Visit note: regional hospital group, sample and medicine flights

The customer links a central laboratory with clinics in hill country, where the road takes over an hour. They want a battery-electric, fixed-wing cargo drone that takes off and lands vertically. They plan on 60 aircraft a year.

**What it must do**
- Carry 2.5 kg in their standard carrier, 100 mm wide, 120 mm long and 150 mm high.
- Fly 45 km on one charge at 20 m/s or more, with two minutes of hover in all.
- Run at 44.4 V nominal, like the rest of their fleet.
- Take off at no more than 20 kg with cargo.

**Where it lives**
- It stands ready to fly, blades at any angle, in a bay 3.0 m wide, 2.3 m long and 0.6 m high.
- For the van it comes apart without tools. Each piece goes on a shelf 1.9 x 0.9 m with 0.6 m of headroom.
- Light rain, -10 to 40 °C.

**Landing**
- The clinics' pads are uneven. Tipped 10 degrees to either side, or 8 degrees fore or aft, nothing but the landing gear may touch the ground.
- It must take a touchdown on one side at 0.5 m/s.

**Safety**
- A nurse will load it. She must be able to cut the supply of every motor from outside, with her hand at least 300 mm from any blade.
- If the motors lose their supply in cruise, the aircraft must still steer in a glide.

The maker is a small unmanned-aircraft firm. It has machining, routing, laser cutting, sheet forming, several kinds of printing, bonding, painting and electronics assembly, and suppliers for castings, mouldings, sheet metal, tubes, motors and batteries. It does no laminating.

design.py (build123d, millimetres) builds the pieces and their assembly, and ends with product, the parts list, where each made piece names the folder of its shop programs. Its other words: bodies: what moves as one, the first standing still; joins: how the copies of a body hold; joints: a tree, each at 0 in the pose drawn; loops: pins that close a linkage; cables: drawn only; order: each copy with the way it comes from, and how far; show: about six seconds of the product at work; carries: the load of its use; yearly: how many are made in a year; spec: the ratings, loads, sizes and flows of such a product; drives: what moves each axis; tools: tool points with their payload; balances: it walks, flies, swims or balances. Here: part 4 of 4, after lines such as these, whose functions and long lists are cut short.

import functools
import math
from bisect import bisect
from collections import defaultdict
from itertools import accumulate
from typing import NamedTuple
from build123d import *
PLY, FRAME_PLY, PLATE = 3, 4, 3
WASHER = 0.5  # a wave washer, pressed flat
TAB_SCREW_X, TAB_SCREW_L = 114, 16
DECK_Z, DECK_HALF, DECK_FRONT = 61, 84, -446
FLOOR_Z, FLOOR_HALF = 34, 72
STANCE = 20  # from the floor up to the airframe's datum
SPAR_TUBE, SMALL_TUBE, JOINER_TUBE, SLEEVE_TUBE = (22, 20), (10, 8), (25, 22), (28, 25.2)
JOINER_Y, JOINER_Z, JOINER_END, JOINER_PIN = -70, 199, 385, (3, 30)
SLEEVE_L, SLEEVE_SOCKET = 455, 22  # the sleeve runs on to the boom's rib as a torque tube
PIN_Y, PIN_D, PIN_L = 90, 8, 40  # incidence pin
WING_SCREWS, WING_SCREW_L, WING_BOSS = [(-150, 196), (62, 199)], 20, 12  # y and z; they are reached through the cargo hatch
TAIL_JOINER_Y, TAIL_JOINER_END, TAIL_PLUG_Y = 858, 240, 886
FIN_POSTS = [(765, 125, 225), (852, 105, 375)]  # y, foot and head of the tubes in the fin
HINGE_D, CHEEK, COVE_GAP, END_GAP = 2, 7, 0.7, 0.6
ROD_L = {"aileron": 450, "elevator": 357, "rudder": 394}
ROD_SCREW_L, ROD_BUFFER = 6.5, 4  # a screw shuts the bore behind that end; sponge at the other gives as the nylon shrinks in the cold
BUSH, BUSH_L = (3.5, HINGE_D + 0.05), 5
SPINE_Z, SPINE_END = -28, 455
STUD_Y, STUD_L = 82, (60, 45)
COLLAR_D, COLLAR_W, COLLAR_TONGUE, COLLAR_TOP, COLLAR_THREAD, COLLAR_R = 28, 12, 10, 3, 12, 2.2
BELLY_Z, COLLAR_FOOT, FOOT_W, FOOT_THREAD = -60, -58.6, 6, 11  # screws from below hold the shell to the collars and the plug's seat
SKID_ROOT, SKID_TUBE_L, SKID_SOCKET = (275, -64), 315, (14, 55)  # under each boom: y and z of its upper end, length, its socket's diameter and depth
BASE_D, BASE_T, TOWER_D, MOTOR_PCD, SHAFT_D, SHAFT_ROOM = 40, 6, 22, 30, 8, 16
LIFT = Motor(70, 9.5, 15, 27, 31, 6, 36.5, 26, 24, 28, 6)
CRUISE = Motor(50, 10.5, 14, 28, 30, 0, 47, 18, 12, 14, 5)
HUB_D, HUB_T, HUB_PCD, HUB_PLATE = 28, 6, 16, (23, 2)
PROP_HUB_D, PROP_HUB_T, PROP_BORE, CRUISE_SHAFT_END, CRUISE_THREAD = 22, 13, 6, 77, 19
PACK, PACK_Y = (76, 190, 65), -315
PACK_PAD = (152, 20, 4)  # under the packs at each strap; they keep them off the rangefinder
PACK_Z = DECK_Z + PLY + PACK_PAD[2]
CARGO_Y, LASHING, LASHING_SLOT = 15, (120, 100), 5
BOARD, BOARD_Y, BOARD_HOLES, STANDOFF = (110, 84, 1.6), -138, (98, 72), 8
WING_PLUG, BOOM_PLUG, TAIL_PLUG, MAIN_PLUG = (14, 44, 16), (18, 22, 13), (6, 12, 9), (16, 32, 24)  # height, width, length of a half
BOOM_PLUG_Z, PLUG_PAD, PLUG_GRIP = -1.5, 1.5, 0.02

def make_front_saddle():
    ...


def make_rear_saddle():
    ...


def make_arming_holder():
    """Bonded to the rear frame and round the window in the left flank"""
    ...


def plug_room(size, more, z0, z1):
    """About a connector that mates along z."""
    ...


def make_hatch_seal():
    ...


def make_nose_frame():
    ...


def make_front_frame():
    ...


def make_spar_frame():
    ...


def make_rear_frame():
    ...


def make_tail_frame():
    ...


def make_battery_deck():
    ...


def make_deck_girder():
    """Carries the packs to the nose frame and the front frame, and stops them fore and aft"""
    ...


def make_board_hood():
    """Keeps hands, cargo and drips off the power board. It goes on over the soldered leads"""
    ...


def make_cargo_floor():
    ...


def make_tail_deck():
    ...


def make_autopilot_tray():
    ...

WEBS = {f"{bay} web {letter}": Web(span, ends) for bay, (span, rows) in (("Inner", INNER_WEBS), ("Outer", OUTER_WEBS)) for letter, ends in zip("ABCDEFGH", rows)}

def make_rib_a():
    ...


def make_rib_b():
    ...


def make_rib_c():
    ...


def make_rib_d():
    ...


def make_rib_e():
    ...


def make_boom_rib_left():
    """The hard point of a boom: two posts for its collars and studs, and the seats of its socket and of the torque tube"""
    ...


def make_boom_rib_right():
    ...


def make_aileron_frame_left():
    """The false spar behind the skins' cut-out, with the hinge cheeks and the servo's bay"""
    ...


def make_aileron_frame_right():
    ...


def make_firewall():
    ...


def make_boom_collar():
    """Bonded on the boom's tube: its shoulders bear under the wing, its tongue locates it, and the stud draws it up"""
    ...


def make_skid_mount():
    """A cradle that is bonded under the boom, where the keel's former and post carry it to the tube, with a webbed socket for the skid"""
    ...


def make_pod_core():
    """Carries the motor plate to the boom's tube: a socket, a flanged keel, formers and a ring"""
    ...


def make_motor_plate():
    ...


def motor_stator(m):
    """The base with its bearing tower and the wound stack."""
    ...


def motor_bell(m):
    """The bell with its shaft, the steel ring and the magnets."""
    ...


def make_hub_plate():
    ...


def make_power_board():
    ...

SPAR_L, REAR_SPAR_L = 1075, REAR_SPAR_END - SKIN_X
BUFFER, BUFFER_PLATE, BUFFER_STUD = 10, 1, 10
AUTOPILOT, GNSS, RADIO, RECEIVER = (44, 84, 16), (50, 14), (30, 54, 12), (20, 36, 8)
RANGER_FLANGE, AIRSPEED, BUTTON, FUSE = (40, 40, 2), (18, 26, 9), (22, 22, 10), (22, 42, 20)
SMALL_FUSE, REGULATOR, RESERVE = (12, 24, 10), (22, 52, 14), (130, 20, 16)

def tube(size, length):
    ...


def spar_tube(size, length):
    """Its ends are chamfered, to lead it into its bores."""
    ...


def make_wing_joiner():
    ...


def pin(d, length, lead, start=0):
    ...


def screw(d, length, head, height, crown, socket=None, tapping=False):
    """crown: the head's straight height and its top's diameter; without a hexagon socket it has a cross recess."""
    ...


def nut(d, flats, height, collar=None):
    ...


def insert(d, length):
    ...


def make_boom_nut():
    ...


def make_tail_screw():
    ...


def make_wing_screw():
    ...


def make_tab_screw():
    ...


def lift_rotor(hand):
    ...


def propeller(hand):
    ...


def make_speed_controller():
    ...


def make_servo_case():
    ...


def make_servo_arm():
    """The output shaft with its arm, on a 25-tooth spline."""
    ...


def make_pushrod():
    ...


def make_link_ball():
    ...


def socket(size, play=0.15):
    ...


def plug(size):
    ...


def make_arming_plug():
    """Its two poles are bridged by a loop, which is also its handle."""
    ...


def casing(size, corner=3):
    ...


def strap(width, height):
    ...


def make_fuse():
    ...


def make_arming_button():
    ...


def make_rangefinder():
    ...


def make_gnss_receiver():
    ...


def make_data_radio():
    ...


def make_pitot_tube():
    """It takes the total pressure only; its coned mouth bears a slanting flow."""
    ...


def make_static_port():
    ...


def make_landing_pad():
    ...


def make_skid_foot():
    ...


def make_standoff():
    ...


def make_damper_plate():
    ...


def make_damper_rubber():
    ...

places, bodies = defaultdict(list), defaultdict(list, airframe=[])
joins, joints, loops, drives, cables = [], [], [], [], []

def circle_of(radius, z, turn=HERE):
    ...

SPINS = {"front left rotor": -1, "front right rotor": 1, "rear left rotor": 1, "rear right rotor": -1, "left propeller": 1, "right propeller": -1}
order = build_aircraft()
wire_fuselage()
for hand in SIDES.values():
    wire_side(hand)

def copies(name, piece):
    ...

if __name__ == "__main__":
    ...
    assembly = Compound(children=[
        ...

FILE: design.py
        *copies("Board hood", make_board_hood()),  # Board hood
        *copies("Arming holder", make_arming_holder()),  # Arming holder
        *copies("Front saddle", make_front_saddle()),  # Front saddle
        *copies("Rear saddle", make_rear_saddle()),  # Rear saddle
        *copies("Skid mount", make_skid_mount()),  # Skid mount
        *copies("Pod core", make_pod_core()),  # Pod core
        *copies("Boom rib left", make_boom_rib_left()),  # Boom rib left
        *copies("Boom rib right", make_boom_rib_right()),  # Boom rib right
        *copies("Aileron frame left", make_aileron_frame_left()),  # Aileron frame left
        *copies("Aileron frame right", make_aileron_frame_right()),  # Aileron frame right
        *copies("Nose frame", make_nose_frame()),  # Nose frame
        *copies("Front frame", make_front_frame()),  # Front frame
        *copies("Spar frame", make_spar_frame()),  # Spar frame
        *copies("Rear frame", make_rear_frame()),  # Rear frame
        *copies("Tail frame", make_tail_frame()),  # Tail frame
        *copies("Battery deck", make_battery_deck()),  # Battery deck
        *copies("Deck girder", make_deck_girder()),  # Deck girder
        *copies("Cargo floor", make_cargo_floor()),  # Cargo floor
        *copies("Tail deck", make_tail_deck()),  # Tail deck
        *copies("Autopilot tray", make_autopilot_tray()),  # Autopilot tray
        *copies("Rib A", make_rib_a()),  # Rib A
        *copies("Rib B", make_rib_b()),  # Rib B
        *copies("Rib C", make_rib_c()),  # Rib C
        *copies("Rib D", make_rib_d()),  # Rib D
        *copies("Rib E", make_rib_e()),  # Rib E
        *copies("Boom collar", make_boom_collar()),  # Boom collar
        *copies("Motor plate", make_motor_plate()),  # Motor plate
        *copies("Firewall", make_firewall()),  # Firewall
        *copies("Hub plate", make_hub_plate()),  # Hub plate
        *copies("Power board", make_power_board()),  # Power board
        *copies("Spar", spar_tube(SPAR_TUBE, SPAR_L)),  # Spar
        *copies("Rear spar", spar_tube(SMALL_TUBE, REAR_SPAR_L)),  # Rear spar
        *copies("Joiner sleeve", spar_tube(SLEEVE_TUBE, SLEEVE_L)),  # Joiner sleeve
        *copies("Wing joiner", make_wing_joiner()),  # Wing joiner
        *copies("Joiner pin", pin(*JOINER_PIN, 0.3)),  # Joiner pin
        *copies("Tail joiner", spar_tube(SMALL_TUBE, 2 * TAIL_JOINER_END)),  # Tail joiner
        *copies("Fin dowel", spar_tube(SMALL_TUBE, FIN_POSTS[0][2] - FIN_POSTS[0][1])),  # Fin dowel
        *copies("Fin post", spar_tube(SMALL_TUBE, FIN_POSTS[1][2] - FIN_POSTS[1][1])),  # Fin post
        *copies("Boom tube", spar_tube(SPAR_TUBE, 2 * SPINE_END)),  # Boom tube
        *copies("Aileron rod", pin(HINGE_D, ROD_L["aileron"], 0.3)),  # Aileron rod
        *copies("Elevator rod", pin(HINGE_D, ROD_L["elevator"], 0.3)),  # Elevator rod
        *copies("Rudder rod", pin(HINGE_D, ROD_L["rudder"], 0.3)),  # Rudder rod
        *copies("Hinge bush", tube(BUSH, BUSH_L)),  # Hinge bush
        *copies("Rod buffer", pin(HINGE_D, ROD_BUFFER, 0.1)),  # Rod buffer
        *copies("Incidence pin", pin(PIN_D, PIN_L, 0.8)),  # Incidence pin
        *copies("Front stud", pin(4, STUD_L[0], 0.48, -STUD_L[0])),  # Front stud
        *copies("Rear stud", pin(4, STUD_L[1], 0.48, -STUD_L[1])),  # Rear stud
        *copies("Boom nut", make_boom_nut()),  # Boom nut
        *copies("Wing screw", make_wing_screw()),  # Wing screw
        *copies("Tab screw", make_tab_screw()),  # Tab screw
        *copies("Tail screw", make_tail_screw()),  # Tail screw
        *copies("Wing insert", insert(4, 8)),  # Wing insert
        *copies("Tab insert", insert(5, 6)),  # Tab insert
        *copies("Post insert", insert(3, 6)),  # Post insert
        *copies("Small insert", insert(3, 4)),  # Small insert
        *copies("Motor screw", screw(4, 8, 7, 4, (3.6, 6.3), 3)),  # Motor screw
        *copies("Hub screw", screw(3, 14, 5.7, 1.65, (0.5, 2.8), 2)),  # Hub screw
        *copies("Plate screw", screw(3, 14, 5.5, 3, (2.7, 5), 2.5)),  # Plate screw
        *copies("Firewall screw", screw(3, 10, 5.5, 3, (2.7, 5), 2.5)),  # Firewall screw
        *copies("Link screw", screw(2, 12, 3.8, 2, (1.8, 3.4), 1.5)),  # Link screw
        *copies("Hatch screw", screw(3, 20, 5.6, 2.4, (1.1, 3.2))),  # Hatch screw
        *copies("Fuse screw", screw(3, 12, 5.6, 2.4, (1.1, 3.2))),  # Fuse screw
        *copies("Collar screw", screw(3, 10, 5.6, 2.4, (1.1, 3.2))),  # Collar screw
        *copies("Board screw", screw(3, 6, 5.6, 2.4, (1.1, 3.2))),  # Board screw
        *copies("Rod screw", screw(2.9, ROD_SCREW_L, 5.5, 2.41, (1.4, 3.6), tapping=True)),  # Rod screw
        *copies("Tapping screw", screw(2.9, 9.5, 5.5, 2.41, (1.4, 3.6), tapping=True)),  # Tapping screw
        *copies("Small screw", screw(2.2, 9.5, 4.2, 1.83, (1.1, 2.8), tapping=True)),  # Small screw
        *copies("Link nut", nut(2, 4, 1.6)),  # Link nut
        *copies("Fuse nut", nut(3, 5.5, 2.4, 4)),  # Fuse nut
        *copies("Plate nut", nut(3, 5.5, 2.4, 4)),  # Plate nut
        *copies("Damper nut", nut(4, 7, 3.2, 5)),  # Damper nut
        *copies("Propeller nut", nut(6, 10, 5.2, 7)),  # Propeller nut
        *copies("Propeller washer", tube((12, 6.4), 1.6)),  # Propeller washer
        *copies("Boom washer", tube((9, 4.3), WASHER)),  # Boom washer
        *copies("Wing washer", tube((9, 4.3), WASHER)),  # Wing washer
        *copies("Tab washer", tube((10, 5.3), WASHER)),  # Tab washer
        *copies("Tail washer", tube((7, 3.2), WASHER)),  # Tail washer
        *copies("Standoff", make_standoff()),  # Standoff
        *copies("Lift stator", motor_stator(LIFT)),  # Lift stator
        *copies("Lift bell", motor_bell(LIFT)),  # Lift bell
        *copies("Cruise stator", motor_stator(CRUISE)),  # Cruise stator
        *copies("Cruise bell", motor_bell(CRUISE)),  # Cruise bell
        *copies("Lift rotor CCW", lift_rotor(1)),  # Lift rotor CCW
        *copies("Lift rotor CW", lift_rotor(-1)),  # Lift rotor CW
        *copies("Propeller CCW", propeller(1)),  # Propeller CCW
        *copies("Propeller CW", propeller(-1)),  # Propeller CW
        *copies("Speed controller", make_speed_controller()),  # Speed controller
        *copies("Servo case", make_servo_case()),  # Servo case
        *copies("Servo arm", make_servo_arm()),  # Servo arm
        *copies("Pushrod", make_pushrod()),  # Pushrod
        *copies("Link ball", make_link_ball()),  # Link ball
        *copies("Wing socket", socket(WING_PLUG)),  # Wing socket
        *copies("Wing plug", plug(WING_PLUG)),  # Wing plug
        *copies("Boom socket", socket(BOOM_PLUG)),  # Boom socket
        *copies("Boom plug", plug(BOOM_PLUG)),  # Boom plug
        *copies("Plug pad", plug_room(BOOM_PLUG, 0, 0, PLUG_PAD)),  # Plug pad
        *copies("Tail socket", socket(TAIL_PLUG)),  # Tail socket
        *copies("Tail plug", plug(TAIL_PLUG)),  # Tail plug
        *copies("Main socket", socket(MAIN_PLUG, -PLUG_GRIP)),  # Main socket
        *copies("Main plug", plug(MAIN_PLUG)),  # Main plug
        *copies("Arming plug", make_arming_plug()),  # Arming plug
        *copies("Battery pack", casing(PACK, 6)),  # Battery pack
        *copies("Battery strap", strap(2 * PACK[0] + 1, PACK_Z + PACK[2] - DECK_Z)),  # Battery strap
        *copies("Battery pad", plug_room(PACK_PAD, 0, 0, PACK_PAD[2])),  # Battery pad
        *copies("Cargo strap", strap(LASHING[0] - LASHING_SLOT, PLY)),  # Cargo strap
        *copies("Fuse", make_fuse()),  # Fuse
        *copies("Avionics fuse", casing(SMALL_FUSE)),  # Avionics fuse
        *copies("Servo regulator", casing(REGULATOR)),  # Servo regulator
        *copies("Reserve battery", casing(RESERVE)),  # Reserve battery
        *copies("Arming button", make_arming_button()),  # Arming button
        *copies("Autopilot", casing(AUTOPILOT)),  # Autopilot
        *copies("Damper plate", make_damper_plate()),  # Damper plate
        *copies("Damper rubber", make_damper_rubber()),  # Damper rubber
        *copies("GNSS receiver", make_gnss_receiver()),  # GNSS receiver
        *copies("Data radio", make_data_radio()),  # Data radio
        *copies("Control receiver", casing(RECEIVER)),  # Control receiver
        *copies("Airspeed sensor", casing(AIRSPEED)),  # Airspeed sensor
        *copies("Pitot tube", make_pitot_tube()),  # Pitot tube
        *copies("Static port", make_static_port()),  # Static port
        *copies("Hatch seal", make_hatch_seal()),  # Hatch seal
        *copies("Rangefinder", make_rangefinder()),  # Rangefinder
        *copies("Landing pad", make_landing_pad()),  # Landing pad
        *copies("Skid tube", spar_tube(SMALL_TUBE, SKID_TUBE_L)),  # Skid tube
        *copies("Skid foot", make_skid_foot()),  # Skid foot
    ])

YELLOW, LIGHT, DARK = "#f0be0a paint", "#b4babe paint", "#60676e paint"
MADE = [
    ("ASA", YELLOW, ["Fuselage left", "Fuselage right"]),
    ("ASA", DARK, ["Boom half"]),
    ("ASA", LIGHT, ["Upper skin left", "Upper skin right", "Lower skin left", "Lower skin right", "Servo cover"]),
    ("ASA", "white plastic", ["Belly strip", "Back strip", "Nose strip left", "Nose strip right"]),
    ("foam", "white plastic", list(WEBS)),  # rigid closed-cell sheet
    ("acetal (POM)", "white plastic", ["Hatch tab"]),
    ("PA12", YELLOW, ["Battery hatch", "Cowl top", "Cowl bottom"]),
    ("PA12", DARK, ["Centre wing", "Cargo hatch", "Tail cone", "Fin", "Rudder", "Dorsal fillet", "Nacelle left", "Nacelle right", "Nacelle top left", "Nacelle top right", "Root rib left", "Root rib right",
                    "Front saddle", "Rear saddle", "Skid mount"]),
    ("PA12", LIGHT, ["Nose cap", "Tail tip", "Tailplane left", "Tailplane right", "Elevator left", "Elevator right", "Aileron left", "Aileron right", "Wing tip left", "Wing tip right"]),
    ("PA12", "grey plastic", ["Coaming", "Deck bracket", "Board hood", "Arming holder", "Plug seat", "Boom keel", "Pod core", "Boom rib left", "Boom rib right", "Aileron frame left", "Aileron frame right"]),
    ("plywood", "birch", ["Nose frame", "Front frame", "Spar frame", "Rear frame", "Tail frame", "Battery deck", "Deck girder", "Cargo floor", "Tail deck", "Autopilot tray", "Rib A", "Rib B", "Rib C", "Rib D", "Rib E"]),
    ("aluminium 6061-T6", "black anodised", ["Boom collar", "Motor plate", "Firewall", "Hub plate"]),
    ("FR4", "green", ["Power board"]),  # with four layers of 0.14 mm copper, two to a pole
]


def bought(name, material, finish, grams, **words):
    return {"bought": name, "material": material, "finish": finish, "grams": grams, **words}


def carbon(size, length, more=""):
    name = f"carbon fibre tube {size[0]} x {size[1]} x {length}{more}" if size[1] else f"carbon fibre rod {size[0]} x {length}"
    return bought(name, "carbon fibre", "black plastic", round(1.55e-3 * length * math.pi / 4 * (size[0] ** 2 - size[1] ** 2), 1))


def thread(male, d, pitch, z0, z1):
    return {"male": male, "d": d, "pitch": pitch, "from": [0, 0, z0], "to": [0, 0, z1]}


def tapped(d, pitch, pcd, z0, z1):
    return [{"male": False, "d": d, "pitch": pitch, "from": [at.position.X, at.position.Y, z0], "to": [at.position.X, at.position.Y, z1]} for at in circle_of(pcd / 2, 0)]


LIFT_MOTOR = "outrunner motor 6215, balanced, 24 slots, 28 poles, 160 rpm/V, 44.4 V 2000 W, 45 A peak"
CRUISE_MOTOR = "outrunner motor 4214 with index sensor, balanced, 12 slots, 14 poles, 180 rpm/V, 44.4 V 900 W, 19 A peak"
WING_SERVO = "thin wing servo 30 x 10 x 35 with lugs and 18 mm arm, metal gears, 7.4 V 2 A, 1 N m, plug-in lead"
BALL_LINKS = "M2 pushrod with two ball links, 42 between centres"
MOUNT = "silicone gel vibration mount 10 x 10 M4, two studs 10 mm, 1 N/mm"
pieces = {name: {"folder": name.lower().replace(" ", "_"), "material": material, "finish": finish} for material, finish, names in MADE for name in names}
pieces["Boom collar"]["threads"] = [thread(False, 4, 0.7, COLLAR_TOP, COLLAR_TOP - COLLAR_THREAD), thread(False, 3, 0.5, COLLAR_FOOT, COLLAR_FOOT + FOOT_THREAD)]
pieces |= {
    "Spar": carbon(SPAR_TUBE, SPAR_L), "Rear spar": carbon(SMALL_TUBE, REAR_SPAR_L), "Joiner sleeve": carbon(SLEEVE_TUBE, SLEEVE_L, ", wound at 45 degrees"),
    "Wing joiner": carbon(JOINER_TUBE, 2 * JOINER_END, ", cross-drilled at its middle"), "Tail joiner": carbon(SMALL_TUBE, 2 * TAIL_JOINER_END), "Boom tube": carbon(SPAR_TUBE, 2 * SPINE_END),
    **{name: carbon(SMALL_TUBE, head - foot) for name, (y, foot, head) in zip(("Fin dowel", "Fin post"), FIN_POSTS)},
    **{f"{kind.title()} rod": carbon((HINGE_D, 0), length) for kind, length in ROD_L.items()},
    "Incidence pin": carbon((PIN_D, 0), PIN_L),
    "Joiner pin": {"bought": f"ISO2338 {JOINER_PIN[0]}x{JOINER_PIN[1]}"},
    "Rod buffer": bought("silicone sponge cord 2 x 4", "foam", "white rubber", 0.01),
    "Hinge bush": bought("plastic plain bush 2 x 3.5 x 5", "PA6", "black plastic", 0.04),
    "Front stud": {"bought": f"ROD M4x{STUD_L[0]}", "finish": "blackened steel"},
    "Rear stud": {"bought": f"ROD M4x{STUD_L[1]}", "finish": "blackened steel"},
    "Boom nut": {"bought": "DIN466 M4", "finish": "blackened steel"},
    "Wing screw": bought("knurled thumb screw DIN 464 M4 x 20", "stainless steel 303", "stainless steel", 9.7, threads=[thread(True, 4, 0.7, 0, -WING_SCREW_L)]),
    "Tab screw": bought("nylon thumb screw M5 x 16, spade head", "PA6", "#dcdcb4 plastic", 1.5, threads=[thread(True, 5, 0.8, 0, -TAB_SCREW_L)]),
    "Tail screw": bought("knurled thumb screw M3 x 16, with collar, head 12 x 7.5", "stainless steel 303", "blackened steel", 4, threads=[thread(True, 3, 0.5, 0, -16)]),
    "Wing insert": {"bought": "INSERT M4x8"},
    "Tab insert": {"bought": "INSERT M5x6"},
    "Post insert": {"bought": "INSERT M3x6"},
    "Small insert": {"bought": "INSERT M3x4"},
    # Studs, and machine screws without a lock nut or a wave washer, go in with medium threadlocker
    "Motor screw": {"bought": "ISO4762 M4x8"},
    "Hub screw": {"bought": "ISO7380 M3x14", "finish": "blackened steel"},
    "Plate screw": {"bought": "ISO4762 M3x14"},
    "Firewall screw": {"bought": "ISO4762 M3x10"},
    "Link screw": {"bought": "ISO4762 M2x12"},
    "Hatch screw": {"bought": "ISO7045 M3x20"},
    "Fuse screw": {"bought": "ISO7045 M3x12"},
    "Collar screw": {"bought": "ISO7045 M3x10"},
    "Board screw": {"bought": "ISO7045 M3x6"},
    "Rod screw": {"bought": f"TAPPING 2.9x{ROD_SCREW_L}"},
    "Tapping screw": {"bought": "TAPPING 2.9x9.5"},
    "Small screw": {"bought": "TAPPING 2.2x9.5", "finish": "blackened steel"},
    "Link nut": {"bought": "ISO4032 M2"},
    "Fuse nut": {"bought": "ISO10511 M3"},
    "Plate nut": {"bought": "ISO10511 M3"},
    "Damper nut": {"bought": "ISO10511 M4"},
    "Propeller nut": {"bought": "ISO7040 M6", "finish": "blackened steel"},
    "Propeller washer": {"bought": "ISO7089 M6", "finish": "blackened steel"},
    "Boom washer": {"bought": "DIN137 M4", "finish": "blackened steel"},
    "Wing washer": {"bought": "DIN137 M4"},
    "Tab washer": {"bought": "DIN137 M5"},
    "Tail washer": {"bought": "DIN137 M3", "finish": "blackened steel"},
    "Standoff": bought("brass pillar M3 x 8, tapped through", "brass", "brass", 1.41, threads=[thread(False, 3, 0.5, z, STANDOFF / 2) for z in (0, STANDOFF)]),
    "Lift stator": bought(LIFT_MOTOR, "aluminium, electrical steel and copper", "copper", 245, threads=tapped(4, 0.7, MOTOR_PCD, 0, BASE_T)),
    "Lift bell": bought(LIFT_MOTOR, "aluminium, steel and NdFeB", "black anodised", 135, threads=tapped(3, 0.5, HUB_PCD, LIFT.seat_z, LIFT.bell_z)),
    "Cruise stator": bought(CRUISE_MOTOR, "aluminium, electrical steel and copper", "copper", 137, threads=tapped(4, 0.7, MOTOR_PCD, 0, BASE_T)),
    "Cruise bell": bought(CRUISE_MOTOR, "aluminium, steel and NdFeB", "black anodised", 118, threads=[thread(True, PROP_BORE, 1, CRUISE_SHAFT_END, CRUISE_SHAFT_END - CRUISE_THREAD)]),
    "Lift rotor CCW": bought("carbon rotor 22 x 7.2 inch, anticlockwise", "carbon fibre", "black plastic", 52),
    "Lift rotor CW": bought("carbon rotor 22 x 7.2 inch, clockwise", "carbon fibre", "black plastic", 52),
    "Propeller CCW": bought("propeller 14.5 x 10 inch, anticlockwise", "PA6-GF30", "#a0a5a8 plastic", 40),

    "Propeller CW": bought("propeller 14.5 x 10 inch, clockwise", "PA6-GF30", "#a0a5a8 plastic", 40),
    "Speed controller": bought("brushless speed controller 60 A, 22 to 60 V, with current limit, propeller parking, heat sink and plug-in leads, potted", "aluminium", "black anodised", 50),
    "Servo case": bought(WING_SERVO, "aluminium", "red anodised", 25),
    "Servo arm": bought(WING_SERVO, "aluminium", "aluminium", 3),
    "Pushrod": bought(BALL_LINKS, "PA6", "black plastic", 1.4),  # nylon eyes on a steel rod, whose threads set the surface's neutral
    "Link ball": bought(BALL_LINKS, "brass", "brass", 0.4),
    "Wing socket": bought("keyed wing socket, 2 poles 120 A and 10 poles 3 A", "PA6", "black plastic", 18),
    "Wing plug": bought("keyed wing plug, 2 poles 120 A and 10 poles 3 A", "PA6", "black plastic", 18),
    "Boom socket": bought("keyed boom socket, 2 poles 90 A and 4 poles 3 A", "PA6", "yellow plastic", 10),
    "Boom plug": bought("keyed boom plug, 2 poles 90 A and 4 poles 3 A", "PA6", "yellow plastic", 10),
    "Plug pad": bought("double-sided acrylic foam tape 18 x 22 x 1.5", "foam", "grey rubber", 0.4),
    "Tail socket": bought("keyed servo socket, 3 poles 3 A", "PA6", "green plastic", 1),
    "Tail plug": bought("keyed servo plug, 3 poles 3 A", "PA6", "green plastic", 1),
    "Main socket": bought("anti-spark battery socket, 2 poles 250 A", "PA6", "yellow plastic", 19),
    "Main plug": bought("anti-spark battery plug, 2 poles 250 A", "PA6", "yellow plastic", 19),
    "Arming plug": bought("anti-spark shorting plug with pull loop, 2 poles 250 A", "PA6", "red plastic", 26),
    "Battery pack": bought("lithium-polymer battery pack 6S 22.2 V 16 Ah 15 C, with protection board and thermistor", "lithium polymer", "blue plastic", 1950),
    "Battery strap": bought("hook-and-loop strap 20 x 500 with buckle", "fabric", "black fabric", 8),
    "Battery pad": bought("self-adhesive cork strip 20 x 4 x 152", "cork", "cork", 3),
    "Cargo strap": bought("hook-and-loop strap 20 x 600 with buckle", "fabric", "black fabric", 9),  # its spare length is left out
    "Fuse": bought("fuse 225 A 58 V in its holder", "PA6", "black plastic", 34),
    "Avionics fuse": bought("blade fuse 7.5 A 58 V in its holder", "PA6", "black plastic", 5),
    "Servo regulator": bought("servo regulator 7.4 V 12 A, input to 60 V with surge clamp, output blocked against return current, potted", "aluminium", "blue anodised", 30),
    "Reserve battery": bought("reserve battery 7.4 V 1 Ah with charger and automatic changeover, outputs 7.4 V 12 A and 5 V 3 A", "lithium polymer", "blue plastic", 75),
    "Arming button": bought("arming push button with lamp, 3.3 V", "ABS", "red plastic", 4),
    "Autopilot": bought("autopilot 5 V 3 W, with three supply inputs, inertial units, barometer and 16 outputs", "aluminium", "orange plastic", 60),
    "Damper plate": bought(MOUNT, "zinc steel", "zinc steel", 1.5, threads=[thread(True, 4, 0.7, 0, -BUFFER_STUD)]),
    "Damper rubber": bought(MOUNT, "silicone", "black rubber", 0.7),
    "GNSS receiver": bought("satellite receiver with compass, 5 V 1 W", "ABS", "black plastic", 32),
    "Data radio": bought("data radio 900 MHz with aerial, 5 V 2 W", "ABS", "black plastic", 34),
    "Control receiver": bought("control receiver 2.4 GHz, 5 V 0.5 W", "ABS", "black plastic", 10),
    "Airspeed sensor": bought("differential pressure sensor 5 V, 7 kPa", "ABS", "black plastic", 6),
    "Pitot tube": bought("pitot tube 4 x 56, total pressure", "aluminium", "aluminium", 2),
    "Static port": bought("flush static port with 3 mm hose nipple", "aluminium", "aluminium", 0.4),
    "Hatch seal": bought("self-adhesive soft sponge tape 3 x 3 x 925", "foam", "black rubber", 1.2),
    "Rangefinder": bought("laser rangefinder 5 V 1 W, 40 m", "ABS", "black plastic", 22),
    "Landing pad": bought("self-adhesive rubber bumper 24 x 21", "rubber", "black rubber", 8),
    "Skid tube": carbon(SMALL_TUBE, SKID_TUBE_L),
    "Skid foot": bought("round-ended rubber cap for 10 mm tube, 16 x 27", "rubber EPDM", "black rubber", 3.6),
}


def spun(turns, names):
    return {name: 360 * turns * SPINS[name] for name in names}


ROTORS, PROPELLERS = [name for name in SPINS if "rotor" in name], [name for name in SPINS if "propeller" in name]
product = {
    "name": "VTOL fixed-wing cargo drone",
    "yearly": 60,
    "pieces": pieces,
    "bodies": dict(bodies),
    "joins": joins,
    "joints": joints,
    "loops": loops,
    "drives": drives,
    "balances": True,
    "tools": [{"on": "Cargo floor-1", "at": [0, CARGO_Y, STANCE + FLOOR_Z + PLY], "payload_kg": 2.5}],
    "carries": [{"on": ["Cargo floor-1"], "newtons": 25}],
    # Supply rails
    #   44.4 V for the motors, 70 A in hover and 218 A with all six at their peak: two packs in series (240 A), main plug, 225 A fuse, arming plug, power board; 6 AWG
    #   44.4 V for the avionics, 3 A at most: from the main plug through a 7.5 A fuse of its own, so that the aircraft still glides under control if the motors' fuse opens
    #   5 V 3 A, twice: two converters behind a surge filter on the power board, to two of the autopilot's three inputs; it feeds radios and sensors
    #   7.4 V 12 A: the servo regulator, to the autopilot's servo rail
    #   7.4 V and 5 V in reserve: the reserve battery, to the servo rail and the autopilot's third input; it charges from that rail, and cuts in when the packs' supply fails
    # Loads
    #   lift motors, limited to 45 A each (2.7 N m): a 60 A controller in each pod; 8 AWG to the wing plug (109 A), 10 AWG to the boom plug (90 A), 12 AWG to the controller, three phase leads
    #   cruise motors, limited to 19 A each (1 N m): a 60 A controller in each cowl; 14 AWG from the wing plug, three phase leads and the index sensor's lead
    #   the controllers take their throttle from the autopilot, read the rotors' angle from back-EMF and brake electrically
    #   for take-off and landing the cruise controllers hold their propellers level, by the index sensors
    #   servos, 2 A each at stall: the autopilot's outputs; three-core leads through the wing and tail plugs, and up the fin
    #   satellite receiver, data radio, control receiver, airspeed sensor and rangefinder: the autopilot's ports, one lead each
    #   arming plug: pulled from outside, it cuts the supply of all six motors
    #   arming button: the autopilot's safety input, which holds all six controllers off; the radio's kill switch does the same in flight
    # The heavy leads are soldered into the power board; the others end in plugs, as do the phase leads and the link between the packs.
    # These small plugs, the packs' balance leads, the hoses' tee, ties, and the sleeves where leads pass frames and ribs are left out
    "cables": cables,
    "order": order,
    "show": [
        {"move": spun(3, ROTORS), "seconds": 1.5, "steady": True},  # hover
        {"move": spun(6, ROTORS) | spun(4, PROPELLERS), "seconds": 1.5, "steady": True},  # transition
        {"move": spun(7, PROPELLERS) | {"left aileron": 20, "right aileron": -20, "rudder": 25, "left elevator": -25, "right elevator": -25}, "seconds": 1, "steady": True},  # cruise
        {"move": spun(10, PROPELLERS) | {"left aileron": -20, "right aileron": 20, "rudder": -25, "left elevator": 25, "right elevator": 25}, "seconds": 1, "steady": True},
        {"move": spun(8, ROTORS) | spun(11, PROPELLERS) | {name: 0 for name in ("left aileron", "right aileron", "rudder", "left elevator", "right elevator")}, "seconds": 1, "steady": True},  # back to hover
    ],
    "spec": {"size": [2624, None, 498 + STANCE], "grams": 12500, "volts": 44.4},  # the mass is an estimate, with battery and without cargo
}
